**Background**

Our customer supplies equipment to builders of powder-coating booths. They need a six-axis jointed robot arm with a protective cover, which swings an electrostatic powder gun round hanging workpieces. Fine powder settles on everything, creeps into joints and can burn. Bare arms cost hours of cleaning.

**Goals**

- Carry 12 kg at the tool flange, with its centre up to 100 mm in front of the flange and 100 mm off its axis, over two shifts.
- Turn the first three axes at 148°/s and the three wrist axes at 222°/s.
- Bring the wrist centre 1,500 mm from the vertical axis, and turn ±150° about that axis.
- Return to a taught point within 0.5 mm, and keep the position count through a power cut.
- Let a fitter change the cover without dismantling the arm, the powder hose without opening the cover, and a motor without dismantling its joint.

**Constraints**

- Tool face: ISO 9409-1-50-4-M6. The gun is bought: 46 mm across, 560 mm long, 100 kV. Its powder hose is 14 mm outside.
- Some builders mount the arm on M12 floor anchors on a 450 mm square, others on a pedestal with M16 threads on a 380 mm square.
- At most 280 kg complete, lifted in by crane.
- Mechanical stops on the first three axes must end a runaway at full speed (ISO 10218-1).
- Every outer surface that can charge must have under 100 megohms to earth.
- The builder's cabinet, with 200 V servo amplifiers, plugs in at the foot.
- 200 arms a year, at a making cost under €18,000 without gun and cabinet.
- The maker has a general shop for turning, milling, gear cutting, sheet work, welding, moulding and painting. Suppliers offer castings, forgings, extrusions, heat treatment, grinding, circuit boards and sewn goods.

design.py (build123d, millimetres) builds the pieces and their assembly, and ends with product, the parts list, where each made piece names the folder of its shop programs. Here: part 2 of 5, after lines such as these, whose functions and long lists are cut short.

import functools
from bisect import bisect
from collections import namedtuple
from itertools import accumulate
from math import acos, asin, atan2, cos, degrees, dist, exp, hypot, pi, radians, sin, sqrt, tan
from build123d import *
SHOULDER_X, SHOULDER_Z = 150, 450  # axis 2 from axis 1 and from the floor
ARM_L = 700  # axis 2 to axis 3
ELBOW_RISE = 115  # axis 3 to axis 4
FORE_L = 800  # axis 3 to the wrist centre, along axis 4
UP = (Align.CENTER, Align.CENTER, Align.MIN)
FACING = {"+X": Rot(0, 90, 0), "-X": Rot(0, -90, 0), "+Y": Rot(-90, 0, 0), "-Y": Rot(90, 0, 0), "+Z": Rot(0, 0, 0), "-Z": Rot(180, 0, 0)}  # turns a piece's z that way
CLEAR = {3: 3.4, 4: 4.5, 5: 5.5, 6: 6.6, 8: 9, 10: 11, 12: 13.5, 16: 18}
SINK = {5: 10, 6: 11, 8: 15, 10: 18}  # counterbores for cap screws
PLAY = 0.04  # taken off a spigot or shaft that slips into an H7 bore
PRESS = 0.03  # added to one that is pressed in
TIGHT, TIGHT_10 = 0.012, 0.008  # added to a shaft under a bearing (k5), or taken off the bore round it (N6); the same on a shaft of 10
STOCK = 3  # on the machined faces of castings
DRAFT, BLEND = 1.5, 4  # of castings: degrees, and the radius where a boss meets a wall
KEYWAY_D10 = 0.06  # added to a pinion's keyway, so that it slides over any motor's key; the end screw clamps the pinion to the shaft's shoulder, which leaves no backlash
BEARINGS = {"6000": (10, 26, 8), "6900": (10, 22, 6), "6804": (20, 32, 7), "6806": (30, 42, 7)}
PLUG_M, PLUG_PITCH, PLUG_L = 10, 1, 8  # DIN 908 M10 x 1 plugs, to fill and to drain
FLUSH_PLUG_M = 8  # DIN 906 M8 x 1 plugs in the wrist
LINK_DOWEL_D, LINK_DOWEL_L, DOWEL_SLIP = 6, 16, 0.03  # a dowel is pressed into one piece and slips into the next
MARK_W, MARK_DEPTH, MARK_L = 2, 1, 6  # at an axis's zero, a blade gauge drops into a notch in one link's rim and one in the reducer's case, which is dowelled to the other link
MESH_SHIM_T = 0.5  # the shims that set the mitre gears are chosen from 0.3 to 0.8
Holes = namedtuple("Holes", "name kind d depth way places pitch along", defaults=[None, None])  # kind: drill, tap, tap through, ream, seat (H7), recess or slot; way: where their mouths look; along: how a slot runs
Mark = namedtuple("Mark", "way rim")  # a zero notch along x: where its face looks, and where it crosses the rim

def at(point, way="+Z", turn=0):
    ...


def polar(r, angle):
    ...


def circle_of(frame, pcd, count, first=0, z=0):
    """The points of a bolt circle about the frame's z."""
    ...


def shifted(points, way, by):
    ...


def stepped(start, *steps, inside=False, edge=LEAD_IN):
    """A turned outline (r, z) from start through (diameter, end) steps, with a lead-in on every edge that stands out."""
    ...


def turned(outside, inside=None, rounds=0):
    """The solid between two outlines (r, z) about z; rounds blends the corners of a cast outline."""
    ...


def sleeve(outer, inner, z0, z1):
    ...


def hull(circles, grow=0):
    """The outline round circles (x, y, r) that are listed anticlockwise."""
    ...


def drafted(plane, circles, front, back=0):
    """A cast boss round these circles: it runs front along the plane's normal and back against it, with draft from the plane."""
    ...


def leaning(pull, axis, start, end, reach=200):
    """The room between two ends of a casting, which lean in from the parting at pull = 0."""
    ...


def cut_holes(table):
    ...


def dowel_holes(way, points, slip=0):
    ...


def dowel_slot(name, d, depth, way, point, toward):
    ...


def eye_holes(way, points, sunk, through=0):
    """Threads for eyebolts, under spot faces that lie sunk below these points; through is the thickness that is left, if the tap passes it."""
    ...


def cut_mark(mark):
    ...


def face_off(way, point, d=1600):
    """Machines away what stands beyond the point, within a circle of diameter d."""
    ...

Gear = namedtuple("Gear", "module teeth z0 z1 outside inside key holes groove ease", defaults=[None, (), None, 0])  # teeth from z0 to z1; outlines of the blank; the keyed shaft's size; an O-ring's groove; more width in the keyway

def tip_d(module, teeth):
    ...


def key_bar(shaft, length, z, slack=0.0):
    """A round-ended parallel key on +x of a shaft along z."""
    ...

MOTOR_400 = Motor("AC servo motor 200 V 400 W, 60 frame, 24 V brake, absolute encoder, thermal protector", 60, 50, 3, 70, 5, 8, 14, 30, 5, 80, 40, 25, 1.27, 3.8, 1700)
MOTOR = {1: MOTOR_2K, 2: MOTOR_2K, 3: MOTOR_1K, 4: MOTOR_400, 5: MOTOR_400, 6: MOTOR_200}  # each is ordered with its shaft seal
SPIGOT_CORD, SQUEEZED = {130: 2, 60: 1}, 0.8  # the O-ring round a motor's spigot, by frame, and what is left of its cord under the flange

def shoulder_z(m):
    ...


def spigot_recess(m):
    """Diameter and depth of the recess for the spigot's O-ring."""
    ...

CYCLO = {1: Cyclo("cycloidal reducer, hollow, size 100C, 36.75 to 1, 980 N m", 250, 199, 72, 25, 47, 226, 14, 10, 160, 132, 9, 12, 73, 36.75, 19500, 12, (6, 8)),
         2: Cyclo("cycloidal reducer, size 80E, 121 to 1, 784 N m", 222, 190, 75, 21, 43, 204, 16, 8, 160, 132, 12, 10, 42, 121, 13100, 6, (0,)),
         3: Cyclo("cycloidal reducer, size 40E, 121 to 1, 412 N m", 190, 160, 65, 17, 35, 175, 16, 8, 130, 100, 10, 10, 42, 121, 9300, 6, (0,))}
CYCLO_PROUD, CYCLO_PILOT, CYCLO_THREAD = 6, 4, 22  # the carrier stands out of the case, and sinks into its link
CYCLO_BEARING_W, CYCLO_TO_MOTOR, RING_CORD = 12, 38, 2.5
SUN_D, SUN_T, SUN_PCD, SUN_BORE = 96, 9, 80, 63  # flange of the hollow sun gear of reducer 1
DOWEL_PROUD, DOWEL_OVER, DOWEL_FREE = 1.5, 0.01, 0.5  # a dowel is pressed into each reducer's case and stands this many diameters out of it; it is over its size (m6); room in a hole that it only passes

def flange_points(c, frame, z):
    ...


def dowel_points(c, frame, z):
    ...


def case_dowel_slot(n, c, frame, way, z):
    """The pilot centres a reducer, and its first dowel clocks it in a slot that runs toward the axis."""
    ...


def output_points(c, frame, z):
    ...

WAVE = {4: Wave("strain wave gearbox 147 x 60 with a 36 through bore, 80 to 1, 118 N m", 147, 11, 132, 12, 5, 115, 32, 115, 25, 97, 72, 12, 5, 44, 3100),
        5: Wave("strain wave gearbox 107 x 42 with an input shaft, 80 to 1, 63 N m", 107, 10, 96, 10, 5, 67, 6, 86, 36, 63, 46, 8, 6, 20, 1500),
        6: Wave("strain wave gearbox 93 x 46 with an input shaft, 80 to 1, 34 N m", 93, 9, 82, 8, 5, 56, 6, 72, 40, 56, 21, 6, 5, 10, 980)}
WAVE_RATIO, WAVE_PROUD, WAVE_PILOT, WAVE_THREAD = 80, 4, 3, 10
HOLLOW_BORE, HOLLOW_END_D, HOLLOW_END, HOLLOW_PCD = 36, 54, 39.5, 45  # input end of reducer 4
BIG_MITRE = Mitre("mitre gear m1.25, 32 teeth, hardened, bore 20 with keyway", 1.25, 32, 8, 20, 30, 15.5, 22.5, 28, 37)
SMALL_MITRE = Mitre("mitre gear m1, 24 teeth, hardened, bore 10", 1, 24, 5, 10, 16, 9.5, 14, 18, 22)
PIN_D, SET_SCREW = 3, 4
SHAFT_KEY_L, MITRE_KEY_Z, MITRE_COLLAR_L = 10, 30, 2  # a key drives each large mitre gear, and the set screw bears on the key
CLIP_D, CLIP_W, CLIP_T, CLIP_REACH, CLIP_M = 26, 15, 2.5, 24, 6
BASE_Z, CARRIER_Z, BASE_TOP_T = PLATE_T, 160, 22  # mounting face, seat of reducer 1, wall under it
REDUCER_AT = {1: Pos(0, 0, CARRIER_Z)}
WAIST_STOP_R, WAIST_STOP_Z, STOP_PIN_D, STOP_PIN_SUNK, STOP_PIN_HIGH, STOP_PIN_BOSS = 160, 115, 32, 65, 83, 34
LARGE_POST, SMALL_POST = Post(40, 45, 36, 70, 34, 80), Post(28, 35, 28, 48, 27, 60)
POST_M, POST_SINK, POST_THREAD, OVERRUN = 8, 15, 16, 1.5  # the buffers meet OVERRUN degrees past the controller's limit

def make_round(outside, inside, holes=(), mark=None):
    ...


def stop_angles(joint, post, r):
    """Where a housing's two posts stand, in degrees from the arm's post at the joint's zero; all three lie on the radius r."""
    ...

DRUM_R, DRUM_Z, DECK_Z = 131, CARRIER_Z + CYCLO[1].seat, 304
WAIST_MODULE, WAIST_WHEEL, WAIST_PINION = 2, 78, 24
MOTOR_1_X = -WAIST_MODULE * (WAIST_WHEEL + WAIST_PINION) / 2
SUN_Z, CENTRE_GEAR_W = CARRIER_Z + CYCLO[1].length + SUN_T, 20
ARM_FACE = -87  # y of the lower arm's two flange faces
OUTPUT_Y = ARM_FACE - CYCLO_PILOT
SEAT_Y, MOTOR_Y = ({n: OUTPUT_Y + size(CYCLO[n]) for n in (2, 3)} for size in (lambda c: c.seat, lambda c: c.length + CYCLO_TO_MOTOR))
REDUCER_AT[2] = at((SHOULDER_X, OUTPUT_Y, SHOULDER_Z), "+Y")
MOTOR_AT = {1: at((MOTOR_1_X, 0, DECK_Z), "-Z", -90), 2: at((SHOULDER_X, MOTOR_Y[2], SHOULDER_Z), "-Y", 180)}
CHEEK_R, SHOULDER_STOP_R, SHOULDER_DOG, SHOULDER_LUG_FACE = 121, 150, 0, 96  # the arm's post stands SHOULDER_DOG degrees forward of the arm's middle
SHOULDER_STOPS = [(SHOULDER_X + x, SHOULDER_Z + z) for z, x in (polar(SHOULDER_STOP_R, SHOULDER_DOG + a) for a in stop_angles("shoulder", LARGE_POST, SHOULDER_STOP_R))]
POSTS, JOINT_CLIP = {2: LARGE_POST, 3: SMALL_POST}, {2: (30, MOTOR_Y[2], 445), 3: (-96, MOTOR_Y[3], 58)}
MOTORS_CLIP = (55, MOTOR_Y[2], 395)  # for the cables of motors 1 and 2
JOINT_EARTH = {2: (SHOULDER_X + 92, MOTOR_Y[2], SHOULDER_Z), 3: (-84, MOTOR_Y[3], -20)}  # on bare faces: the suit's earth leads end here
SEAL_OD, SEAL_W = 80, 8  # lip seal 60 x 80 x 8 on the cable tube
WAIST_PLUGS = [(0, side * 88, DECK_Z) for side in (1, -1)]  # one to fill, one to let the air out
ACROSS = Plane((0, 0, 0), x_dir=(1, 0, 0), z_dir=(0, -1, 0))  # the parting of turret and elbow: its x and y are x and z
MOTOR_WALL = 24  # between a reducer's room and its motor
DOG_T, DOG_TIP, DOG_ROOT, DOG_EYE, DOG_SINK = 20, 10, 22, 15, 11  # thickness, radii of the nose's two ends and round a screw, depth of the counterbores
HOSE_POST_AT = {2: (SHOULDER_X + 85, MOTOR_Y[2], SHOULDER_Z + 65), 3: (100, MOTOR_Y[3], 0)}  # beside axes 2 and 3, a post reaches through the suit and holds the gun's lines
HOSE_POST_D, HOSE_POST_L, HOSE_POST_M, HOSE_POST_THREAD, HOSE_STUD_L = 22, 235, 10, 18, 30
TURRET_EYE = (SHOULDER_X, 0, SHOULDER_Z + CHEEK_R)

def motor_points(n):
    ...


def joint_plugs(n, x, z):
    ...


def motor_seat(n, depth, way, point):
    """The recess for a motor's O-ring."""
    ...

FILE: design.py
def joint_holes(n, x, z, stops):
    """What a cycloidal joint's housing needs: the reducer goes in from -y, its motor from +y."""
    c, m = CYCLO[n], MOTOR[n]
    return [Holes(f"bore of reducer {n}", "seat", c.pilot, c.length - c.seat + 2, "-Y", [(x, SEAT_Y[n], z)]),
            Holes(f"screws of reducer {n}", "tap", c.screw, 21, "-Y", flange_points(c, REDUCER_AT[n], c.seat)),
            case_dowel_slot(n, c, REDUCER_AT[n], "-Y", c.seat),
            Holes("seats of the stop posts", "seat", POSTS[n].d, POSTS[n].sunk, "-Y", [(a, SEAT_Y[n], b) for a, b in stops]),
            Holes("stop post screws", "tap", POST_M, POST_THREAD, "-Y", [(a, SEAT_Y[n] + POSTS[n].sunk, b) for a, b in stops]),
            *motor_seat(n, MOTOR_WALL, "+Y", (x, MOTOR_Y[n], z)),
            Holes(f"screws of motor {n}", "tap", m.screw, 18, "+Y", motor_points(n)),
            Holes("grease plugs", "tap through", PLUG_M, CYCLO_TO_MOTOR - 2, "+Y", joint_plugs(n, x, z), PLUG_PITCH),
            Holes("harness clips", "tap", CLIP_M, 13, "+Y", [JOINT_CLIP[n], *[MOTORS_CLIP] * (n == 2)]),
            Holes("hose post", "tap", HOSE_POST_M, HOSE_POST_THREAD, "+Y", [HOSE_POST_AT[n]]),
            Holes("earth screw", "tap", 5, 11, "+Y", [JOINT_EARTH[n]])]


def joint_core(n, print_length):
    """The room for a reducer and its input gear, about the reducer's z."""
    c, r = CYCLO[n], MOTOR[n].spigot / 2 - STOCK
    return turned([(c.pilot / 2 - STOCK, c.seat - STOCK - 2 - print_length), (c.pilot / 2 - STOCK, c.length - 1), (c.pilot / 2 - 12, c.length - 1), (c.pilot / 2 - 14, c.length + 6),
                   (r, c.length + 16), (r, c.length + CYCLO_TO_MOTOR + STOCK + print_length)])


TURRET_HOLES = [
    Holes("bore of reducer 1", "seat", CYCLO[1].pilot, 32, "-Z", [(0, 0, DRUM_Z)]),
    Holes("screws of reducer 1", "tap", CYCLO[1].screw, 21, "-Z", flange_points(CYCLO[1], Pos(), DRUM_Z)),
    case_dowel_slot(1, CYCLO[1], Pos(), "-Z", DRUM_Z),
    Holes("room for its second dowel", "recess", CYCLO[1].dowel + DOWEL_FREE, DOWEL_PROUD * CYCLO[1].dowel + 1, "-Z", dowel_points(CYCLO[1], Pos(), DRUM_Z)[1:]),
    *motor_seat(1, MOTOR[1].boss + 2, "+Z", (MOTOR_1_X, 0, DECK_Z)),
    Holes("seat of the lip seal", "seat", SEAL_OD, SEAL_W, "+Z", [(0, 0, DECK_Z)]),
    Holes("screws of motor 1", "tap", MOTOR[1].screw, 18, "+Z", motor_points(1)),
    Holes("grease plugs", "tap through", PLUG_M, 32, "+Z", WAIST_PLUGS, PLUG_PITCH),
    Holes("face for a clip", "recess", 32, STOCK, "+Y", [(MOTORS_CLIP[0] - 18, MOTOR_Y[2] + STOCK, MOTORS_CLIP[2])]),
    *joint_holes(2, SHOULDER_X, SHOULDER_Z, SHOULDER_STOPS)]
TURRET_EYE_HOLES = eye_holes("+Z", [TURRET_EYE], STOCK)
DECK_ENDS, DECK_W, DECK_CORNER = (-210, 42), 220, 10  # machined for motor 1, the seal and the plugs


def rib_section(x, y, z0, z1, width, corner):
    with BuildSketch(Plane.XZ.offset(-y)) as section:
        with Locations((x, (z0 + z1) / 2)):
            RectangleRounded(width, z1 - z0, corner)
    return section.sketch.face()


def turret_casting():
    front, back, top = STOCK - SEAT_Y[2], MOTOR_Y[2] + STOCK, DECK_Z + STOCK
    with BuildPart() as casting:
        add(turned([(DRUM_R, DRUM_Z - STOCK - 2), (DRUM_R, 276), (50, 294), (48, top + 2)]))
        add(Pos(MOTOR_1_X, 0) * turned([(30, 229), (40, 235), (84, 279), (84, top + 2)]))
        add(leaning("Y", "Z", DRUM_Z - STOCK - 2, top + 1.5), mode=Mode.INTERSECT)
        add(drafted(ACROSS, [(SHOULDER_X, SHOULDER_Z, CHEEK_R), (74, 282, 14), (108, 262, 10)], front, back))
        for x, z in SHOULDER_STOPS:
            add(drafted(ACROSS, [((SHOULDER_X + 2 * x) / 3, (SHOULDER_Z + 2 * z) / 3, LARGE_POST.boss + 2), (x, z, LARGE_POST.boss)], front, back))
        for side in (1, -1):  # a rib to each side of the cheek, and the bosses of the grease plugs
            loft([rib_section(80, side * y, 272, z, w, 6) for y, z, w in ((0, 362, 22), (92, 288, 15))])
            loft([rib_section(0, side * y, 274, z, w, 2) for y, z, w in ((0, top + 1, 32), (100, top - 1.5, 25))])
    return casting.part


def turret_cores(print_length=1):
    with BuildPart() as drum:
        add(turned([(CYCLO[1].pilot / 2 - STOCK, DRUM_Z - STOCK - 2 - print_length), (CYCLO[1].pilot / 2 - STOCK, 236), (116, 240), (118, 266), (88, 273), (33, 280), (33, DECK_Z + STOCK + 2 + print_length)]))
        add(Pos(MOTOR_1_X, 0) * turned([(28, 237), (32, 239), (52, 268), (52, DECK_Z + STOCK + 2 + print_length)]))
    return [drum.part, REDUCER_AT[2] * joint_core(2, print_length)]


def make_turret():
    with BuildPart() as turret:
        add(turret_casting())
        add(turret_cores(), mode=Mode.SUBTRACT)
        face_off("-Z", (0, 0, DRUM_Z))
        with BuildSketch(ACROSS):
            with Locations((sum(DECK_ENDS) / 2, DECK_Z + DECK_CORNER)):
                SlotCenterToCenter(DECK_ENDS[1] - DECK_ENDS[0], 2 * DECK_CORNER)
        extrude(amount=DECK_W / 2, both=True, mode=Mode.SUBTRACT)
        for way, y in (("-Y", SEAT_Y[2]), ("+Y", MOTOR_Y[2])):
            face_off(way, (SHOULDER_X, y, SHOULDER_Z), 2 * CHEEK_R + 4)
            for x, z in SHOULDER_STOPS:
                face_off(way, (x, y, z), SHOULDER_LUG_FACE)
        cut_holes(TURRET_HOLES + TURRET_EYE_HOLES)
    return turret.part


CENTRE_GEAR = Gear(WAIST_MODULE, WAIST_WHEEL, 0, CENTRE_GEAR_W, stepped(-3, (SUN_D + 14, 0), (tip_d(WAIST_MODULE, WAIST_WHEEL), CENTRE_GEAR_W)),
                   stepped(-3, (SUN_D, 0), (SUN_BORE + 1, 8), (128, CENTRE_GEAR_W), inside=True), None, [Holes("screws", "drill", CLEAR[6], 8, "+Z", circle_of(Pos(), SUN_PCD, 6, 0, 8))])
PINION_1_END = DECK_Z - SUN_Z + 1  # pinions are measured from their motor's flange; this one ends 3 above the cast floor
PINION_1_SEAT = MOTOR[1].reach + 0.5
PINION_1 = Gear(WAIST_MODULE, WAIST_PINION, PINION_1_END - CENTRE_GEAR_W - 2, PINION_1_END, stepped(shoulder_z(MOTOR[1]), (38, PINION_1_END - CENTRE_GEAR_W - 2), (tip_d(WAIST_MODULE, WAIST_PINION), PINION_1_END)),
                stepped(shoulder_z(MOTOR[1]), (MOTOR[1].shaft, PINION_1_SEAT), (32, PINION_1_END), inside=True), MOTOR[1].shaft, ease=KEYWAY_D10)
# The dog points to the turret's rear. The two hardened dowels of reducer 1 run on through it, in a hole and a slot, and take its blow into the case with 70 and 36 kN at most;
# the case passes it to the turret by its pilot, its fourteen screws and the first dowel.
DOG_AT = Pos(0, 0, CARRIER_Z + CYCLO[1].under - DOG_T) * Rot(0, 0, 180)
DOG_SCREWS = [flange_points(CYCLO[1], Pos(), 0)[k] for k in (1, 0, -1, -2)]
DOG_DOWELS = dowel_points(CYCLO[1], Rot(0, 0, 180), 0)
DOG_HOLES = [Holes("counterbores", "recess", SINK[CYCLO[1].screw], DOG_SINK, "-Z", DOG_SCREWS),
             Holes("screws", "drill", CLEAR[CYCLO[1].screw], DOG_T - DOG_SINK, "-Z", shifted(DOG_SCREWS, "+Z", DOG_SINK)),
             Holes("first dowel", "ream", CYCLO[1].dowel + DOWEL_SLIP, DOG_T, "-Z", DOG_DOWELS[:1]), dowel_slot("slot for the second dowel", CYCLO[1].dowel, DOG_T, "-Z", *DOG_DOWELS[::-1])]
HOSE_POST_HOLES = [Holes("stud", "tap", HOSE_POST_M, HOSE_POST_THREAD, "-Z", [(0, 0, 0)]), Holes("hose clip", "tap", CLIP_M, 13, "+Z", [(0, 0, HOSE_POST_L)]),
                   Holes("tommy bar", "drill", 6, HOSE_POST_D, "+X", [(HOSE_POST_D / 2, 0, HOSE_POST_L - 90)])]


def make_stop_dog(holes=DOG_HOLES):
    with BuildPart() as dog:
        with BuildSketch() as outline:
            add(hull([(x, y, DOG_EYE) for x, y, _ in DOG_SCREWS[::-1]]))
            add(hull([(CYCLO[1].pcd / 2, 0, DOG_ROOT), (WAIST_STOP_R, 0, DOG_TIP)]))
            fillet([v for v in outline.vertices() if abs(v.X - DOG_SCREWS[1][0] - DOG_EYE) < 0.01 and abs(v.Y) < DOG_ROOT], 6)
            Circle(CYCLO[1].pilot / 2 + 1.5, mode=Mode.SUBTRACT)
        extrude(amount=DOG_T)
        cut_holes(holes)
    return dog.part


def make_hose_post():
    with BuildPart() as post:
        Cylinder(HOSE_POST_D / 2, HOSE_POST_L, align=UP)
        cut_holes(HOSE_POST_HOLES)
    return post.part


# ---------------------------------------------------------------- Lower arm (axis 2 at the origin, axis 3 above it)
ARM_MID, ARM_BACK, ARM_WALL, ARM_FLOOR = -126, -165, 8, -109  # y of the parting, of the lids' faces and of the screw heads
ARM_ROWS = [(30, 92, 34), (110, 80, 34), (250, 66, 33), (420, 58, 31), (590, 57, 31), (680, 72, 32)]  # z, half width, half depth
ARM_HUBS = {2: (0, 100, 82), 3: (ARM_L, 85, 66)}  # by axis: z, radius, radius of the pocket for the screws
ARM_CLIPS = [(-CLIP_REACH, ARM_FACE, z) for z in (280, 450)]
ELBOW_STOP_R, ELBOW_DOG = 135, -106  # the arm's upper post from axis 3: radius, and degrees from +x
ARM_POSTS = {2: (polar(SHOULDER_STOP_R, SHOULDER_DOG)[1], ARM_FACE, polar(SHOULDER_STOP_R, SHOULDER_DOG)[0]), 3: (polar(ELBOW_STOP_R, ELBOW_DOG)[0], ARM_FACE, ARM_L + polar(ELBOW_STOP_R, ELBOW_DOG)[1])}
ARM_MARKS = [Mark("+Y", (r - 2, ARM_FACE, z)) for z, r, _ in ARM_HUBS.values()]
LID_T, LID_SCREWS = 2.5, 6
REDUCER_AT[3] = at((0, OUTPUT_Y, 0), "+Y")


def hub_at(n):
    return at((0, OUTPUT_Y, ARM_HUBS[n][0]), "+Y")


def lid_pcd(n):
    return ARM_HUBS[n][1] + ARM_HUBS[n][2] - 1


ARM_VENTS = Holes("vents", "drill", 8, 72, "+Y", [(20, ARM_MID + 36, z) for z in (205, 540)])
ARM_HOLES = [Holes("harness clips", "tap", CLIP_M, 12, "+Y", ARM_CLIPS)]
for n, (z, r, pocket) in ARM_HUBS.items():
    ARM_HOLES += [Holes(f"pilot of reducer {n}", "seat", CYCLO[n].out, CYCLO_PILOT, "+Y", [(0, ARM_FACE, z)]),
                  Holes(f"screws of reducer {n}", "drill", CLEAR[CYCLO[n].out_screw], OUTPUT_Y - ARM_FLOOR, "+Y", output_points(CYCLO[n], hub_at(n), 0)),
                  Holes(f"face for the screw heads of axis {n}", "recess", 2 * pocket - 10, STOCK + 1, "-Y", [(0, ARM_FLOOR - STOCK - 1, z)]),
                  Holes(f"lid screws of axis {n}", "tap", 5, 10, "-Y", circle_of(hub_at(n), lid_pcd(n), LID_SCREWS, 0, ARM_BACK - OUTPUT_Y)),
                  Holes(f"seat of the stop post of axis {n}", "seat", POSTS[n].d, POSTS[n].sunk, "+Y", [ARM_POSTS[n]]),
                  Holes(f"stop post screw of axis {n}", "tap", POST_M, POST_THREAD, "+Y", shifted([ARM_POSTS[n]], "-Y", POSTS[n].sunk))]


def arm_section(z, half_x, half_y):
    """A box section with round corners, whose flanks lean in from the parting."""
    r, lean = 0.55 * half_y, half_y * tan(radians(2 * DRAFT))
    with BuildSketch(Plane((0, ARM_MID, z))) as section:
        Polygon((half_x, 0), (half_x - lean, half_y), (lean - half_x, half_y), (-half_x, 0), (lean - half_x, -half_y), (half_x - lean, -half_y), align=None)
        fillet([v for v in section.vertices() if abs(v.Y) > 1], r)
    return section.sketch.face()


def arm_casting():
    with BuildPart() as casting:
        loft([arm_section(*row) for row in ARM_ROWS])
        for z, r, _ in ARM_HUBS.values():
            ends = ARM_BACK - ARM_MID - STOCK, ARM_FACE - ARM_MID + STOCK
            add(at((0, ARM_MID, z), "+Y") * turned([(r + ends[0] * tan(radians(DRAFT)), ends[0]), (r, 0), (r - ends[1] * tan(radians(DRAFT)), ends[1])]))
        for x, y, z in ARM_CLIPS:
            add(at((x, y, z), "+Y") * turned([(15, -22), (12, STOCK)]))
            fillet(casting.edges(Select.NEW), BLEND)
        for n, (x, y, z) in ARM_POSTS.items():
            r = POSTS[n].boss
            add(at((x, ARM_MID, z), "+Y") * turned([(r - 1, -28), (r, 0), (r - 1.2, y - ARM_MID + STOCK)]))
    return casting.part


def arm_core(print_length=1):
    with BuildPart() as core:
        loft([arm_section(z, x - ARM_WALL, y - ARM_WALL) for z, x, y in ARM_ROWS])
        for z, r, pocket in ARM_HUBS.values():  # the flanges stay whole
            add(at((0, ARM_FLOOR - STOCK, z), "+Y") * turned([(r - 8, 0), (r + 10, 20)]), mode=Mode.SUBTRACT)
        for x, y, z in ARM_CLIPS:
            add(at((x, y, z), "+Y") * turned([(11, -22), (16, 0)]), mode=Mode.SUBTRACT)
        for n, point in ARM_POSTS.items():  # a pillar from wall to wall under each post
            add(at(point, "+Y") * sleeve(2 * POSTS[n].boss - 6, 0, ARM_BACK - ARM_FACE, 0), mode=Mode.SUBTRACT)
        for z, _, pocket in ARM_HUBS.values():
            add(at((0, 0, z), "+Y") * turned([(pocket, ARM_BACK - STOCK - print_length), (pocket, ARM_FLOOR - STOCK - 5), (pocket - 4.5, ARM_FLOOR - STOCK - 0.5)]))
    return core.part


def make_lower_arm():
    with BuildPart() as arm:
        add(arm_casting())
        add(arm_core(), mode=Mode.SUBTRACT)
        face_off("+Y", (0, ARM_FACE, ARM_L / 2))
        face_off("-Y", (0, ARM_BACK, ARM_L / 2))
        cut_holes([ARM_VENTS, *ARM_HOLES])
        for mark in ARM_MARKS:
            cut_mark(mark)
    return arm.part


def make_arm_lid(n):
    with BuildPart() as lid:
        with BuildSketch():
            Circle(ARM_HUBS[n][1] - 2)
            with PolarLocations(lid_pcd(n) / 2, LID_SCREWS):
                Circle(CLEAR[5] / 2, mode=Mode.SUBTRACT)
        extrude(amount=LID_T)
    return lid.part


# ---------------------------------------------------------------- Elbow (axis 3 at the origin, axis 4 along x above it)
ELBOW_R = 101
ELBOW_STOPS = [polar(ELBOW_STOP_R, ELBOW_DOG + a) for a in stop_angles("elbow", SMALL_POST, ELBOW_STOP_R)]
GEAR_BACK, GEAR_FLOOR, GEAR_FRONT, WAVE_4_X = 36, 54, 105, 143  # x of the motors' face, the gear room's ends and the seat of reducer 4
INNER_BEARING_X, LID_FACE_Z = 42, 35  # the floor of the inner shaft's bearing seat; the lid's face ends above the front stop
# Three spur pairs run in a bath of ISO VG 100 oil, at up to 14 m/s. They are case-hardened, and a gear grinder finishes their flanks, which are drawn as hobbed
# Each wheel is larger than the one behind it, so a pinion passes through its motor's pilot and past the other wheels, and the motor is changed from outside.
FAN_MODULE, FAN_WHEEL, FAN_PINION, FAN_W = 1.25, {6: 60, 5: 66, 4: 72}, 37, 8
FAN_R, FAN_ANGLES = {n: FAN_MODULE * (teeth + FAN_PINION) / 2 for n, teeth in FAN_WHEEL.items()}, {4: 17, 6: 90, 5: 162}
FAN_X = {6: 60, 5: 73, 4: 88}  # where each wheel's teeth begin
FAN = {n: (polar(FAN_R[n], a)[0], ELBOW_RISE + polar(FAN_R[n], a)[1]) for n, a in FAN_ANGLES.items()}
ROOM_R, BOX_R, WHEEL_ROOM_D, MOTOR_STEP = 38, 53, 96, ELBOW_R + 1.5
GEAR_ROOM = [(0, ELBOW_RISE, ROOM_R), *((*FAN[n], ROOM_R) for n in (4, 6, 5))]
GEAR_BOX = [(0, ELBOW_RISE - 10, ROOM_R + 6), *((*FAN[n], BOX_R) for n in (4, 6, 5))]
SUMP_SCREWS, SUMP_EAR_R, SUMP_FLANGE_X = [(-50, 49), (50, 49)], 10, 81  # a flange under the sump takes the lid's two lowest screws
LID_OUTLINE = [*((*p, SUMP_EAR_R) for p in SUMP_SCREWS), *GEAR_BOX[1:]]
SUMP_FLANGE = [LID_OUTLINE[0], (0, SUMP_SCREWS[0][1] - 1.5, SUMP_EAR_R), LID_OUTLINE[1], (*FAN[4], BOX_R - 1), (*FAN[5], BOX_R - 1)]
LID_POINTS = [(FAN[n][0] + y, FAN[n][1] + z) for n, angles in ((4, (-50, 5, 58)), (6, (55, 125)), (5, (122, 175, 230))) for y, z in (polar(45.5, a) for a in angles)] + SUMP_SCREWS
LID_DOWELS = [(FAN[n][0] + y, FAN[n][1] + z) for n, a in ((4, 32), (5, 148)) for y, z in [polar(45.5, a)]]
LID_PLUGS = [(side * 88, ELBOW_RISE + 22) for side in (1, -1)]  # with the forearm level the oil stands up to them; with it down they drain the room
LID_VENT = (52, ELBOW_RISE + 65)  # an oil-tight membrane lets the warm air out, so that no pressure stands on the seals
REDUCER_AT[4] = at((WAVE_4_X, 0, ELBOW_RISE), "+X")
MOTOR_AT[3] = at((0, MOTOR_Y[3], 0), "-Y", 180)
MOTOR_AT |= {n: Plane((GEAR_BACK, *FAN[n]), x_dir=way, z_dir=(1, 0, 0)).location for n, way in ((4, (0, 1, 0)), (5, (0, 0, 1)), (6, (0, 1, 0)))}  # x: the side of the sockets
ELBOW_HOLES = [
    *joint_holes(3, 0, 0, ELBOW_STOPS),
    Holes("face for the hose post", "recess", HOSE_POST_D + 4, STOCK, "+Y", shifted([HOSE_POST_AT[3]], "+Y", STOCK)),
    Holes("room for the wheels", "recess", WHEEL_ROOM_D, GEAR_FRONT - FAN_X[6] + 3, "+X", [(GEAR_FRONT, 0, ELBOW_RISE)]),
    Holes("pilots of the wrist motors", "seat", MOTOR_400.spigot, GEAR_FLOOR - GEAR_BACK, "+X", [(GEAR_FLOOR, *p) for p in FAN.values()]),
    Holes("bearing of the inner shaft", "seat", BEARINGS["6000"][1] - TIGHT, GEAR_FLOOR - INNER_BEARING_X, "+X", [(GEAR_FLOOR, 0, ELBOW_RISE)]),
    Holes("relief under the bearing", "recess", 20, 1, "+X", [(INNER_BEARING_X, 0, ELBOW_RISE)]),
    Holes("lid screws", "tap", 6, 16, "+X", [(GEAR_FRONT, *p) for p in LID_POINTS]),
    Holes("lid dowels", "ream", 6, 9, "+X", [(GEAR_FRONT, *p) for p in LID_DOWELS]),
    Holes("O-rings of the wrist motors", "recess", *spigot_recess(MOTOR_400), "-X", [(GEAR_BACK, *p) for p in FAN.values()]),
    Holes("screws of the wrist motors", "tap", MOTOR_400.screw, 11, "-X", [p for n in FAN for p in motor_points(n)])]
FLANGE_ROOM, MOTOR_3_PAD = CYCLO[3].od + 3, (66, 68)  # machined for the reducer's flange, and as far as this corner for the motor's
MOTOR_3_CORNER, MOTOR_3_CORNER_D = (46, MOTOR_Y[3], 46), 44
ELBOW_LUG_FACE = 76  # machined round the two stop posts


def sump_flange():
    with BuildPart() as flange:
        extrude(Plane.YZ.offset(SUMP_FLANGE_X - 10) * hull(SUMP_FLANGE), GEAR_FRONT - SUMP_FLANGE_X + 20, dir=(1, 0, 0))
        add(leaning("Y", "X", SUMP_FLANGE_X, GEAR_FRONT + STOCK + 2), mode=Mode.INTERSECT)
    return flange.part


def elbow_casting():
    front, back = STOCK - SEAT_Y[3], MOTOR_Y[3] + STOCK
    with BuildPart() as casting:
        extrude(Plane.YZ.offset(GEAR_BACK - 10) * hull(GEAR_BOX), GEAR_FRONT - GEAR_BACK + 20, dir=(1, 0, 0))
        add(leaning("Y", "X", GEAR_BACK - STOCK - 2, GEAR_FRONT + STOCK + 2), mode=Mode.INTERSECT)
        add(drafted(ACROSS, [(0, 0, ELBOW_R), (80, 45, 20), (60, 90, 20)], front, back))
        fillet(casting.edges(Select.NEW), BLEND)
        for x, z in ELBOW_STOPS:
            add(drafted(ACROSS, [(0.6 * x, 0.6 * z, SMALL_POST.boss + 3), (x, z, SMALL_POST.boss)], front, back))
            fillet(casting.edges(Select.NEW), BLEND)
        add(sump_flange())
    return casting.part


def elbow_cores(print_length=1):
    with BuildPart() as room:
        extrude(Plane.YZ.offset(GEAR_FLOOR) * hull(GEAR_ROOM), GEAR_FRONT - GEAR_FLOOR + 5 + print_length, dir=(1, 0, 0))
    return [room.part, REDUCER_AT[3] * joint_core(3, print_length)]


def make_elbow():
    with BuildPart() as elbow:
        add(elbow_casting())
        add(elbow_cores(), mode=Mode.SUBTRACT)
        with Locations((GEAR_FRONT, 0, LID_FACE_Z)):
            Box(100, 300, 300, align=(Align.MIN, Align.CENTER, Align.MIN), mode=Mode.SUBTRACT)
        with Locations((GEAR_BACK, 0, MOTOR_STEP)):
            Box(100, 300, 200, align=(Align.MAX, Align.CENTER, Align.MIN), mode=Mode.SUBTRACT)
        for way, y, d in (("-Y", SEAT_Y[3], FLANGE_ROOM), ("+Y", MOTOR_Y[3], 150)):
            face_off(way, (0, y, 0), d)
        for x, z in ELBOW_STOPS:
            face_off("-Y", (x, SEAT_Y[3], z), ELBOW_LUG_FACE)
        with BuildSketch(ACROSS.offset(-MOTOR_Y[3])):
            with Locations(MOTOR_3_PAD):
                RectangleRounded(300, 300, 40, align=Align.MAX)
        extrude(amount=-15, mode=Mode.SUBTRACT)
        face_off("+Y", (ELBOW_STOPS[1][0], MOTOR_Y[3], ELBOW_STOPS[1][1]), ELBOW_LUG_FACE)
        face_off("+Y", joint_plugs(3, 0, 0)[0], 24)
        face_off("+Y", MOTOR_3_CORNER, MOTOR_3_CORNER_D)
        cut_holes(ELBOW_HOLES)
    return elbow.part


ELBOW_LID_T, LID_SINK = WAVE_4_X - GEAR_FRONT, 22
ELBOW_LID_AT = Plane.YZ.offset(GEAR_FRONT).location
ELBOW_LID_HOLES = [
    Holes("bore of reducer 4", "seat", WAVE[4].pilot, WAVE[4].depth + 1, "+Z", [(0, ELBOW_RISE, ELBOW_LID_T)]),
    Holes("way for wheel 4", "recess", 72, ELBOW_LID_T - WAVE[4].depth - 1, "+Z", [(0, ELBOW_RISE, ELBOW_LID_T - WAVE[4].depth - 1)]),
    Holes("screws of reducer 4", "tap", WAVE[4].screw, 12, "+Z", flange_points(WAVE[4], Pos(0, ELBOW_RISE), ELBOW_LID_T)),
    case_dowel_slot(4, WAVE[4], ELBOW_LID_AT.inverse() * REDUCER_AT[4], "+Z", 0),
    *eye_holes("+Y", [(0, FAN[6][1] + BOX_R, ELBOW_LID_T / 2)], STOCK),
    Holes("counterbores", "recess", SINK[6], LID_SINK, "+Z", [(*p, ELBOW_LID_T) for p in LID_POINTS]),
    Holes("lid screws", "drill", CLEAR[6], ELBOW_LID_T - LID_SINK, "+Z", [(*p, ELBOW_LID_T - LID_SINK) for p in LID_POINTS]),
    Holes("oil plugs and vent", "tap through", PLUG_M, ELBOW_LID_T, "+Z", [(*p, ELBOW_LID_T) for p in (*LID_PLUGS, LID_VENT)], PLUG_PITCH),
    Holes("dowels", "ream", 6.03, 9, "-Z", [(*p, 0) for p in LID_DOWELS])]


def make_plate(outline, thickness, holes, mark=None):
    with BuildPart() as plate:
        extrude(hull(outline), thickness, dir=(0, 0, 1))
        cut_holes(holes)
        if mark:
            cut_mark(mark)
    return plate.part


INNER_D, OUTER_D = 10, 20  # the concentric shafts
FLOAT = 1.5  # both are located at the wrist; their rear ends may lie this far each way in their bearings, for tolerances and warmth
FAN_TIP, PINION_TIP = {n: tip_d(FAN_MODULE, teeth) for n, teeth in FAN_WHEEL.items()}, tip_d(FAN_MODULE, FAN_PINION)
PINION_W = {4: FAN_W + 1, 5: FAN_W + 2 * FLOAT, 6: FAN_W + 2 * FLOAT}
PINION_END = {n: x + (FAN_W + PINION_W[n]) / 2 - GEAR_BACK for n, x in FAN_X.items()}
PINIONS = {n: Gear(FAN_MODULE, FAN_PINION, end - PINION_W[n], end, stepped(shoulder_z(MOTOR[n]), (26, end - PINION_W[n]), (PINION_TIP, end)), stepped(shoulder_z(MOTOR[n]), (MOTOR[n].shaft, end), inside=True), MOTOR[n].shaft, ease=KEYWAY_D10)
           for n, end in PINION_END.items()}
# Two sprung lip seals keep the oil out of the forearm: one in wheel 4 and one in wheel 6, both on the hardened end of the outer shaft. An O-ring closes each of these wheels on its own shaft.
OIL_SEAL_D, OIL_SEAL_W, WHEEL_CORD = 30, 5, 1.5

WHEEL_4_L, WHEEL_4_SPIGOT, WHEEL_5_L, WHEEL_6_HUB = WAVE_4_X - HOLLOW_END - FAN_X[4], 7, 12, 7
WHEEL_4_GROOVE = (33.5, WHEEL_4_L + 2.5, WHEEL_4_L + 4.5)
WHEEL_6_RING, WHEEL_6_FACE, WHEEL_6_L = 1, 3, 11  # floor of its O-ring's recess, face for the shim, end of the seal's collar
WHEELS = {4: Gear(FAN_MODULE, FAN_WHEEL[4], 0, FAN_W, stepped(0, (FAN_TIP[4], FAN_W), (HOLLOW_END_D, WHEEL_4_L), (HOLLOW_BORE - 0.02, WHEEL_4_L + WHEEL_4_SPIGOT)),
                  stepped(0, (BEARINGS["6804"][1] - TIGHT, BEARINGS["6804"][2]), (27, WHEEL_4_L - OIL_SEAL_W), (OIL_SEAL_D, WHEEL_4_L + WHEEL_4_SPIGOT), inside=True),
                  None, [Holes("screws", "drill", CLEAR[4], WHEEL_4_L, "-Z", circle_of(Pos(), HOLLOW_PCD, 6))], WHEEL_4_GROOVE),
          5: Gear(FAN_MODULE, FAN_WHEEL[5], 0, FAN_W, stepped(0, (FAN_TIP[5], FAN_W), (30, WHEEL_5_L)), stepped(0, (OUTER_D, WHEEL_5_L), inside=True), OUTER_D),
          6: Gear(FAN_MODULE, FAN_WHEEL[6], 0, FAN_W, stepped(-WHEEL_6_HUB, (20, 0), (FAN_TIP[6], FAN_W), (OIL_SEAL_D + 6, WHEEL_6_L)),
                  stepped(-WHEEL_6_HUB, (INNER_D, WHEEL_6_RING), (INNER_D + 2 * SQUEEZED * WHEEL_CORD, WHEEL_6_FACE), (OUTER_D + 2, WHEEL_6_L - OIL_SEAL_W), (OIL_SEAL_D, WHEEL_6_L), inside=True, edge=0.3),
                  None, [Holes("spring pin", "drill", PIN_D, 20, "+X", [(10, 0, -WHEEL_6_HUB / 2)])])}


# ---------------------------------------------------------------- Forearm and its shafts (each along its own z; places are x from axis 3)
OUTPUT_4_X, ROOT_T, ROOT_D, ROOT_PCD, ROOT_SCREWS, ROOT_SPIGOT = WAVE_4_X + WAVE[4].high, 14, 154, 138, 8, 86
FOREARM_X, NECK_X = OUTPUT_4_X + ROOT_T, 600
FOREARM_L, FLANGE_T, NECK_D, NECK_PCD, NECK_SCREWS, NECK_SPIGOT = NECK_X - FOREARM_X, 12, 122, 106, 4, 54
NECK_T, NECK_M, NECK_DOWEL_L = 16, 8, 24  # the neck screws go in from the wrist's side, where a straight driver passes the head
ROOT_DOWEL, NECK_DOWEL = polar(ROOT_PCD / 2, 180 / ROOT_SCREWS), polar(NECK_PCD / 2, 180 / NECK_SCREWS)
ROOT_MARK = Mark("-Z", (-ROOT_D / 2 + MARK_L - 1, 0, -WAVE_PILOT))
ROOT_OUTSIDE = stepped(-WAVE_PILOT, (ROOT_D, ROOT_T), (ROOT_SPIGOT - PLAY, ROOT_T + 3))
ROOT_INSIDE = stepped(-WAVE_PILOT, (WAVE[4].out, 0), (40, ROOT_T + 3), inside=True)
ROOT_HOLES = [Holes("counterbores", "recess", SINK[5], 9, "+Z", output_points(WAVE[4], Pos(), ROOT_T + 3)),
              Holes("screws of reducer 4", "drill", CLEAR[5], ROOT_T - 6, "+Z", output_points(WAVE[4], Pos(), ROOT_T - 6)),
              Holes("forearm screws", "tap through", 6, ROOT_T + WAVE_PILOT, "+Z", circle_of(Pos(), ROOT_PCD, ROOT_SCREWS, 0, ROOT_T)), dowel_holes("+Z", [(*ROOT_DOWEL, ROOT_T)])]
FOREARM_SKIN, FOREARM_WALL = [(48, FLANGE_T + 6), (46, 70), (40, 190), (33, 330), (31, FOREARM_L - NECK_T - 4.5)], 6
ROOT_BACK_R = 52.5  # the flange is faced under the screw heads, in to this radius
FOREARM_HOLES = [Holes("pilot of the root flange", "seat", ROOT_SPIGOT, 4, "-Z", [(0, 0, 0)]),
                 Holes("root screws", "drill", CLEAR[6], FLANGE_T, "-Z", circle_of(Pos(), ROOT_PCD, ROOT_SCREWS)), dowel_holes("-Z", [(*ROOT_DOWEL, 0)], DOWEL_SLIP),
                 Holes("pilot of the bearing tube", "seat", NECK_SPIGOT, 5, "+Z", [(0, 0, FOREARM_L)]),
                 Holes("neck screws", "tap through", NECK_M, NECK_T + 2, "+Z", circle_of(Pos(), NECK_PCD, NECK_SCREWS, 0, FOREARM_L)), dowel_holes("+Z", [(*NECK_DOWEL, FOREARM_L)], DOWEL_SLIP)]


def forearm_casting():
    with BuildPart() as casting:
        with BuildSketch(Plane.XZ):
            with BuildLine():
                Spline(*FOREARM_SKIN)
                Polyline(FOREARM_SKIN[0], (51, FLANGE_T + 3), (ROOT_D / 2, FLANGE_T + 1.5), (ROOT_D / 2, -5), (0, -5), (0, FOREARM_L + 5), (NECK_D / 2, FOREARM_L + 5),
                         (NECK_D / 2, FOREARM_L - NECK_T), (33, FOREARM_L - NECK_T - 2), FOREARM_SKIN[-1])
            make_face()
        revolve(axis=Axis.Z)
        add(leaning("Y", "Z", -STOCK - 1, FOREARM_L + STOCK + 1), mode=Mode.INTERSECT)
    return casting.part


def forearm_core(print_length=1):
    room = [(ROOT_SPIGOT / 2 - STOCK, 6), *((r - FOREARM_WALL, z) for r, z in FOREARM_SKIN[1:-1]), (NECK_SPIGOT / 2 - STOCK, FOREARM_L - 8)]
    with BuildPart() as core:
        with BuildSketch(Plane.XZ):
            with BuildLine():
                Spline(*room)
                Polyline(room[0], (room[0][0], -5 - print_length), (0, -5 - print_length), (0, FOREARM_L + 5 + print_length), (room[-1][0], FOREARM_L + 5 + print_length), room[-1])
            make_face()
        revolve(axis=Axis.Z)
    return core.part


def make_forearm():
    with BuildPart() as forearm:
        add(forearm_casting())
        add(forearm_core(), mode=Mode.SUBTRACT)
        face_off("-Z", (0, 0, 0))
        face_off("+Z", (0, 0, FOREARM_L))
        add(sleeve(200, 2 * ROOT_BACK_R, FLANGE_T, FLANGE_T + 6), mode=Mode.SUBTRACT)
        cut_holes(FOREARM_HOLES)
    return forearm.part


# The bearing tube is clamped between forearm and wrist head, and carries the outer shaft just behind its mitre gear. A shim under the head sets that gear, and one on reducer 5 its mate.
QUILL_FLANGE_T, QUILL_D, QUILL_PILOT, QUILL_BORE, CIRCLIP_T = 9.5, 42, 52, 28, 1.2
QUILL_L, QUILL_SEAT = FORE_L - NECK_X - BIG_MITRE.end + 4, FORE_L - NECK_X - BIG_MITRE.end
QUILL_OUTSIDE = stepped(-4, (NECK_SPIGOT - PLAY, 0), (NECK_D, QUILL_FLANGE_T), (QUILL_PILOT - PLAY, QUILL_FLANGE_T + 24), (QUILL_D, QUILL_L))
QUILL_INSIDE = stepped(-4, (25, QUILL_SEAT - 2 * BEARINGS["6804"][2] - 4), (QUILL_BORE, QUILL_SEAT - 2 * BEARINGS["6804"][2]), (BEARINGS["6804"][1], QUILL_L), inside=True)
QUILL_GROOVE = (33.7, QUILL_SEAT, QUILL_SEAT + 1.3)  # DIN 472, 32
QUILL_HOLES = [Holes("neck screws", "drill", CLEAR[NECK_M], QUILL_FLANGE_T, "-Z", circle_of(Pos(), NECK_PCD, NECK_SCREWS)), dowel_holes("-Z", [(*NECK_DOWEL, 0)])._replace(depth=QUILL_FLANGE_T)]
NEEDLE_OD, NEEDLE_W, STUB_BORE, COLLAR_D, SHAFT_TUBE_ID = 14, 10, 12, 23.5, 16  # HK1010
# The inner shaft is located on the outer one, by a bronze thrust ring and a shim at each end. All four go on from the rear, so its mitre gear stays pinned.
# The front shim is chosen on the bench, with a depth gauge from the large mitre gear to the small one, and the rear one for 0.05 of end play.
THRUST_T, SHIM_T = 1, 1
REAR_STUB_X, REAR_STUB_L, FRONT_STUB_L, STUB_SPIGOT = FAN_X[6] + WHEEL_6_FACE + SHIM_T + THRUST_T, 65, 60, 12
FRONT_STUB_X = FORE_L - SMALL_MITRE.end - SHIM_T - THRUST_T - FRONT_STUB_L
FRONT_COLLAR = NECK_X + QUILL_SEAT - 2 * BEARINGS["6804"][2] - FRONT_STUB_X
REAR_STUB_OUTSIDE = stepped(0, (OUTER_D - 0.02, REAR_STUB_L), (SHAFT_TUBE_ID - PLAY, REAR_STUB_L + STUB_SPIGOT))
REAR_STUB_HARD = 44  # it is case-hardened this far, under both seals and the bearing; the end that is welded stays soft
REAR_STUB_INSIDE = [(STUB_BORE / 2, 0), (STUB_BORE / 2, REAR_STUB_L + STUB_SPIGOT)]
REAR_STUB_GROOVES = [(19, z, z + 1.3) for z in (FAN_X[5] - REAR_STUB_X - 1.3, FAN_X[5] - REAR_STUB_X + WHEEL_5_L)]  # DIN 471, 20
REAR_KEY_Z, FRONT_KEY_Z = FAN_X[5] - REAR_STUB_X + WHEEL_5_L / 2, FORE_L - MITRE_KEY_Z - FRONT_STUB_X
FRONT_JOURNALS = (OUTER_D + TIGHT, FRONT_COLLAR + 2 * BEARINGS["6804"][2]), (OUTER_D - 0.02, FRONT_STUB_L)
FRONT_STUB_OUTSIDE = stepped(-STUB_SPIGOT, (SHAFT_TUBE_ID - PLAY, 0), (OUTER_D, FRONT_COLLAR - 6), (COLLAR_D, FRONT_COLLAR), *FRONT_JOURNALS)
FRONT_STUB_INSIDE = stepped(-STUB_SPIGOT, (STUB_BORE, FRONT_STUB_L - NEEDLE_W), (NEEDLE_OD, FRONT_STUB_L), inside=True, edge=0.3)
# An oil-soaked bush keeps the inner shaft from whirling. It is pressed against a shoulder in a sleeve that joins the two tubes, before the stubs are welded on.
STEADY_D, STEADY_L, STEADY_SLEEVE_L = 14, 16, 20
STEADY_SLEEVE_X = (REAR_STUB_X + REAR_STUB_L + FRONT_STUB_X - STEADY_SLEEVE_L) / 2
STEADY_SEAT = STEADY_SLEEVE_L + STUB_SPIGOT - STEADY_L
STEADY_SLEEVE_OUTSIDE = stepped(-STUB_SPIGOT, (SHAFT_TUBE_ID - PLAY, 0), (OUTER_D, STEADY_SLEEVE_L), (SHAFT_TUBE_ID - PLAY, STEADY_SEAT + STEADY_L))
STEADY_SLEEVE_INSIDE = stepped(-STUB_SPIGOT, (STUB_BORE, STEADY_SEAT), (STEADY_D, STEADY_SEAT + STEADY_L), inside=True, edge=0.3)
SHAFT_TUBE_X = REAR_STUB_X + REAR_STUB_L, STEADY_SLEEVE_X + STEADY_SLEEVE_L
SHAFT_TUBE_L = FRONT_STUB_X - SHAFT_TUBE_X[1]
INNER_X = INNER_BEARING_X + FLOAT
INNER_L = FORE_L - SMALL_MITRE.front - 0.5 - INNER_X
INNER_OUTSIDE = stepped(0, (INNER_D, INNER_L), edge=0.4)
INNER_PINS = [FAN_X[6] - WHEEL_6_HUB / 2 - INNER_X, FORE_L - SMALL_MITRE.fix - INNER_X]
INNER_HOLES = [Holes("spring pins", "drill", PIN_D, INNER_D, "+X", [(INNER_D / 2, 0, z) for z in INNER_PINS])]


def make_quill():
    with BuildPart() as quill:
        add(make_round(QUILL_OUTSIDE, QUILL_INSIDE, [h._replace(kind="drill") for h in QUILL_HOLES]))
        add(sleeve(QUILL_GROOVE[0], 0, *QUILL_GROOVE[1:]), mode=Mode.SUBTRACT)
    return quill.part


def make_neck_shim():
    with BuildPart() as shim:
        with BuildSketch():
            Circle(NECK_D / 2)
            Circle(QUILL_PILOT / 2 + 0.25, mode=Mode.SUBTRACT)
            with PolarLocations(NECK_PCD / 2, NECK_SCREWS):
                Circle(CLEAR[NECK_M] / 2, mode=Mode.SUBTRACT)
            with Locations(NECK_DOWEL):
                Circle(CLEAR[LINK_DOWEL_D] / 2, mode=Mode.SUBTRACT)
        extrude(amount=MESH_SHIM_T)
    return shim.part


def make_rear_stub():
    with BuildPart() as stub:
        add(turned(REAR_STUB_OUTSIDE, REAR_STUB_INSIDE))
        add([sleeve(OUTER_D + 2, *groove) for groove in REAR_STUB_GROOVES], mode=Mode.SUBTRACT)
        add(key_bar(OUTER_D, SHAFT_KEY_L, REAR_KEY_Z), mode=Mode.SUBTRACT)
    return stub.part


def make_front_stub():
    with BuildPart() as stub:
        add(turned(FRONT_STUB_OUTSIDE, FRONT_STUB_INSIDE))
        add(key_bar(OUTER_D, SHAFT_KEY_L, FRONT_KEY_Z), mode=Mode.SUBTRACT)
    return stub.part


def make_steady_bush():
    return turned(stepped(0, (STEADY_D + PRESS, STEADY_L)), stepped(0, (INNER_D + 0.1, STEADY_L), inside=True))


def make_inner_shaft():
    with BuildPart() as shaft:
        add(turned(INNER_OUTSIDE))
        cut_holes(INNER_HOLES)
    return shaft.part


# ---------------------------------------------------------------- Wrist (the wrist centre at the origin, axis 5 along y)
HEAD_X, HEAD_R, HEAD_NECK_R, HEAD_ROOM_R, HEAD_SEAT, HEAD_BACK = NECK_X + QUILL_FLANGE_T + MESH_SHIM_T - FORE_L, 36, 28.5, 29, 44, -39
CROSS_X, BODY_SEAT = 60, 90  # second cross shaft, seat of reducer 6
REDUCER_AT |= {5: at((0, HEAD_SEAT, 0), "+Y"), 6: at((BODY_SEAT, 0, 0), "+X")}
CARTRIDGE_D, CARTRIDGE_FROM, CARTRIDGE_SEAT, CARTRIDGE_RIM = 30, SMALL_MITRE.end, 46, 3  # along a cross shaft, from its gear's apex
# A cartridge slips into its bore. Two cone-point screws bear on one flank of its V-groove, and so draw its rim down on the shim that sets its mitre gear.
VEE_Z, VEE_R, VEE_ROOT = 31, 12.5, 1  # middle of the groove, radius at which its flanks would meet, radius of its root
LOCK_M, LOCK_L, LOCK_TIP, LOCK_DRAW, LOCK_BOSS_R, LOCK_BOSS_Z = 5, 10, 1, 0.5, 6, 25  # the screws stand LOCK_DRAW beside the groove's middle
LOCK_Y, LOCK_TOP = LOCK_DRAW - VEE_Z, VEE_R + LOCK_DRAW + LOCK_TIP / 2 + LOCK_L
JOURNAL_D, HEAD_FLANGE_T, HEAD_BACK_R = 33.5, 14, 44.5
HEAD_FLANGE = at((HEAD_X, 0, 0), "+X")
HEAD_PORTS = [Holes("grease plug", "tap through", FLUSH_PLUG_M, 10, way, [(0, 0, side * HEAD_R)], PLUG_PITCH) for way, side in (("+Z", 1), ("-Z", -1))]
HEAD_LOCKS, BODY_LOCKS = ([Holes("cartridge screw", "tap through", LOCK_M, z - VEE_R, way, [(x, LOCK_Y, side * z)]) for way, side in (("+Z", 1), ("-Z", -1))] for x, z in ((0, HEAD_R), (CROSS_X, LOCK_BOSS_Z)))
HEAD_HOLES = [Holes("pilot of the bearing tube", "seat", QUILL_PILOT, 26, "-X", [(HEAD_X, 0, 0)]),
              Holes("neck screws", "drill", CLEAR[NECK_M], HEAD_FLANGE_T, "-X", circle_of(HEAD_FLANGE, NECK_PCD, NECK_SCREWS)), dowel_holes("-X", [tuple((HEAD_FLANGE * Pos(*NECK_DOWEL)).position)], DOWEL_SLIP),
              Holes("pilot of reducer 5", "seat", WAVE[5].pilot, WAVE[5].depth + 1, "+Y", [(0, HEAD_SEAT, 0)]),
              Holes("bore for the cartridge", "seat", CARTRIDGE_D, -HEAD_BACK - 23, "-Y", [(0, HEAD_BACK, 0)]),
              Holes("screws of reducer 5", "tap", WAVE[5].screw, 9.5, "+Y", flange_points(WAVE[5], REDUCER_AT[5], 0)), case_dowel_slot(5, WAVE[5], REDUCER_AT[5], "+Y", 0)]


def head_casting():
    with BuildPart() as casting:
        add(FACING["+Y"] * turned([(HEAD_R - 4, HEAD_BACK - STOCK), (HEAD_R, HEAD_BACK + 4), (HEAD_R, 22), (WAVE[5].od / 2, 30), (WAVE[5].od / 2, HEAD_SEAT + 4)], rounds=3))
        add(leaning("Z", "Y", HEAD_BACK - STOCK, HEAD_SEAT + 3.5), mode=Mode.INTERSECT)
        add(FACING["+X"] * turned([(NECK_D / 2, HEAD_X - 4), (NECK_D / 2, HEAD_X + HEAD_FLANGE_T + STOCK), (HEAD_BACK_R - 2.5, HEAD_X + HEAD_FLANGE_T + STOCK + 1.5), (34, HEAD_X + 30),
                                   (HEAD_NECK_R + 1, -110), (HEAD_NECK_R, -60), (HEAD_NECK_R, -6)], rounds=3))
        fillet(casting.edges(Select.NEW), BLEND / 2)
        add(leaning("Z", "X", HEAD_X - 3.5, 100), mode=Mode.INTERSECT)
    return casting.part


def head_core(print_length=1):
    with BuildPart() as core:
        add(FACING["+Y"] * turned([(HEAD_ROOM_R - 4, -24), (HEAD_ROOM_R, -20), (HEAD_ROOM_R, HEAD_SEAT + 4 + print_length)]))
        add(FACING["+X"] * sleeve(QUILL_D + 4, 0, HEAD_X - 4 - print_length, 0))
    return core.part


def make_head():
    with BuildPart() as head:
        add(head_casting())
        add(head_core(), mode=Mode.SUBTRACT)
        face_off("-X", (HEAD_X, 0, 0))
        face_off("+Y", (0, HEAD_SEAT, 0), 130)
        face_off("-Y", (0, HEAD_BACK, 0), 90)
        add(FACING["+Y"] * sleeve(2 * HEAD_R + 2, JOURNAL_D, HEAD_BACK, HEAD_BACK + 2), mode=Mode.SUBTRACT)  # only the bearing's inner ring touches
        add(HEAD_FLANGE * sleeve(200, 2 * HEAD_BACK_R, HEAD_FLANGE_T, HEAD_FLANGE_T + 6), mode=Mode.SUBTRACT)
        cut_holes(HEAD_HOLES + HEAD_PORTS + HEAD_LOCKS)
    return head.part


CASE_IN, CASE_OUT = HEAD_BACK + 1, -63  # y of the gear case's two faces
CASE_OUTLINE, CASE_POCKET = [(0, 0, 31), (CROSS_X, 0, 26)], [(0, 0, 23), (CROSS_X, 0, 18)]
CASE_SCREWS = [polar(27, a) for a in (180, 95, -95)] + [(CROSS_X + x, z) for x, z in (polar(22, a) for a in (0, 95, -95))]
CHEEK_Y, CHEEK_T = HEAD_SEAT + WAVE[5].high - WAVE_PILOT, 15
# The drive cheek passes the torque of axis 5 to a post on the wrist body by the grip of four screws, on bare, dry faces
CHEEK_M, CHEEK_SINK, CHEEK_SCREW_Z, CHEEK_END_Z = 6, 6.5, 20, 17
CHEEK_POST_Y, CHEEK_POST_Z, CHEEK_POST_R = 30, 18, 13.8  # where the post begins, and the centres and radius of its round sides
CHEEK_SCREWS = [(x, side * CHEEK_SCREW_Z) for x in (67, 80) for side in (-1, 1)]
CHEEK_OUTLINE = [(0, 0, 39), (76, -CHEEK_END_Z, 13), (76, CHEEK_END_Z, 13)]
CHEEK_DOWEL, CHEEK_MARK = (CHEEK_SCREWS[0][0] + CHEEK_SCREWS[-1][0]) / 2, Mark("-Z", (-CHEEK_OUTLINE[0][2] - 1, 0, 0))
TRAIN_MODULE, TRAIN_TEETH, TRAIN_FROM, TRAIN_TO = 1, 30, 50, 58
# The idler's needles run on a hardened, hollow pin. A screw through it clamps its collar into a bored seat, and leaves the idler free.
IDLER_PIN_D, IDLER_COLLAR_D, IDLER_M, IDLER_NEEDLE, IDLER_FLOAT = 8, 14, 4, (12, 8), 0.4  # HK0808
IDLER_FLOOR, IDLER_COLLAR, IDLER_PIN_END = 44.5, 47, 57.5
BODY_HOLES = [Holes("pilot of reducer 6", "seat", WAVE[6].pilot, WAVE[6].depth + 1, "+X", [(BODY_SEAT, 0, 0)]),
              Holes("screws of reducer 6", "tap", WAVE[6].screw, 10.5, "+X", flange_points(WAVE[6], REDUCER_AT[6], 0)), case_dowel_slot(6, WAVE[6], REDUCER_AT[6], "+X", 0),
              Holes("bearing of axis 5", "seat", BEARINGS["6806"][1] - TIGHT, BEARINGS["6806"][2], "-Y", [(0, -CARTRIDGE_SEAT, 0)]),
              Holes("shoulder of that bearing", "recess", 38.5, CASE_IN - HEAD_BACK, "-Y", [(0, HEAD_BACK, 0)]),
              Holes("bore for the cartridge", "seat", CARTRIDGE_D, CARTRIDGE_SEAT - 19, "-Y", [(CROSS_X, -CARTRIDGE_SEAT, 0)]),
              Holes("way for the mitre gear", "recess", 28, 12, "-Y", [(CROSS_X, -19, 0)]),
              Holes("seat of the idler pin", "seat", IDLER_COLLAR_D, CARTRIDGE_SEAT - IDLER_FLOOR, "-Y", [(CROSS_X / 2, -CARTRIDGE_SEAT, 0)]),
              Holes("idler screw", "tap through", IDLER_M, IDLER_FLOOR + CASE_IN, "-Y", [(CROSS_X / 2, -IDLER_FLOOR, 0)]),
              Holes("lid screws", "tap", 3, 8, "-Y", [(x, CASE_OUT, z) for x, z in CASE_SCREWS]),
              Holes("cheek screws", "tap", CHEEK_M, 13, "+Y", [(x, CHEEK_Y, z) for x, z in CHEEK_SCREWS]), dowel_holes("+Y", [(CHEEK_DOWEL, CHEEK_Y, 0)])]
PORT_BOSS_R, PORT_BOSS_Z, CASE_PORT_Z = 7, 24, 29  # a pair of plugs for the second mitre gears, and a pair for the gear train
BODY_PORTS = [Holes("grease plugs", "tap through", FLUSH_PLUG_M, 10, way, [(CROSS_X, 0, side * PORT_BOSS_Z), (CROSS_X / 2, -(TRAIN_FROM + TRAIN_TO) / 2, side * CASE_PORT_Z)], PLUG_PITCH) for way, side in (("+Z", 1), ("-Z", -1))]


def cheek_post():
    with BuildPart() as post:
        extrude(ACROSS * hull([(73, -CHEEK_POST_Z, CHEEK_POST_R), (73.5, 0, 14), (73, CHEEK_POST_Z, CHEEK_POST_R), (72.5, 0, 14)]), CHEEK_Y + 4, dir=(0, 1, 0))
        add(leaning("Z", "Y", CHEEK_POST_Y, 2 * CHEEK_Y), mode=Mode.INTERSECT)
    return post.part


def body_casting():
    with BuildPart() as casting:
        extrude(ACROSS.offset(-CASE_IN - STOCK) * hull(CASE_OUTLINE), CASE_IN - CASE_OUT + 2 * STOCK, dir=(0, -1, 0))
        add(leaning("Z", "Y", CASE_OUT - STOCK + 0.2, CASE_IN + STOCK - 0.2), mode=Mode.INTERSECT)
        add(FACING["+X"] * turned([(7, 39.5), (14, 44), (19, 50), (22, 60), (25, 68), (WAVE[6].od / 2, 76), (WAVE[6].od / 2, BODY_SEAT + 4)]))
        add(at((CROSS_X, 0, 0), "-Y") * sleeve(42, 0, 0, 2 - CASE_IN))
        add(Pos(CROSS_X, 0) * turned([(PORT_BOSS_R, -PORT_BOSS_Z), (PORT_BOSS_R + 1, 0), (PORT_BOSS_R, PORT_BOSS_Z)]))
        add(Pos(CROSS_X, LOCK_Y) * turned([(LOCK_BOSS_R, -LOCK_BOSS_Z), (LOCK_BOSS_R + 1, 0), (LOCK_BOSS_R, LOCK_BOSS_Z)]))
        add(cheek_post())
        add(leaning("Z", "X", -100, BODY_SEAT + 3.5) & leaning("Z", "Y", -100, CHEEK_Y + STOCK), mode=Mode.INTERSECT)
    return casting.part


def body_core(print_length=1):
    return FACING["+X"] * turned([(6, 45), (13, 49), (16, 58), (17, 70), (WAVE[6].pilot / 2 - STOCK, 80), (WAVE[6].pilot / 2 - STOCK, BODY_SEAT + 4 + print_length)])


def make_body():
    with BuildPart() as body:
        add(body_casting())
        add(body_core(), mode=Mode.SUBTRACT)
        face_off("+X", (BODY_SEAT, 0, 0))
        face_off("+Y", (0, CHEEK_Y, 0))
        face_off("-Y", (0, CASE_OUT, 0))
        face_off("+Y", (0, CASE_IN, 0), 2 * HEAD_R + 4)
        extrude(ACROSS.offset(CARTRIDGE_SEAT) * hull(CASE_POCKET), 30, dir=(0, -1, 0), mode=Mode.SUBTRACT)
        cut_holes(BODY_HOLES + BODY_PORTS + BODY_LOCKS)
    return body.part


CHEEK_HOLES = [Holes("pilot of reducer 5", "seat", WAVE[5].out, WAVE_PILOT, "-Z", [(0, 0, 0)]),
               Holes("counterbores", "recess", SINK[6], 6.5, "+Z", output_points(WAVE[5], Pos(), CHEEK_T)),
               Holes("screws of reducer 5", "drill", CLEAR[6], CHEEK_T - 6.5 - WAVE_PILOT, "+Z", output_points(WAVE[5], Pos(), CHEEK_T - 6.5)),
               Holes("counterbores of the body screws", "recess", SINK[CHEEK_M], CHEEK_SINK, "+Z", [(*p, CHEEK_T) for p in CHEEK_SCREWS]),
               Holes("body screws", "drill", CLEAR[CHEEK_M], CHEEK_T - CHEEK_SINK, "+Z", [(*p, CHEEK_T - CHEEK_SINK) for p in CHEEK_SCREWS]), dowel_holes("-Z", [(CHEEK_DOWEL, 0, 0)], DOWEL_SLIP)]
CASE_GASKET_T = 0.5


def make_case_sheet(thickness, pocket=None):
    """The gear case's lid, or with the pocket cut out its gasket."""
    with BuildPart() as sheet:
        extrude(hull(CASE_OUTLINE), thickness, dir=(0, 0, 1))
        if pocket:
            extrude(hull(pocket), thickness, dir=(0, 0, 1), mode=Mode.SUBTRACT)
        cut_holes([Holes("screws", "drill", CLEAR[3], thickness, "+Z", [(*p, thickness) for p in CASE_SCREWS])])
    return sheet.part


CROSS_BEARINGS = CARTRIDGE_FROM, CARTRIDGE_SEAT - BEARINGS["6900"][2]
CARTRIDGE_OUTSIDE = stepped(CARTRIDGE_FROM, (CARTRIDGE_D - 0.02, CARTRIDGE_SEAT + MESH_SHIM_T), (JOURNAL_D, CARTRIDGE_SEAT + CARTRIDGE_RIM))
# The bearings are tight on the shaft only. Their outer rings slip in from each end against a land.
CARTRIDGE_BORE = BEARINGS["6900"][1]
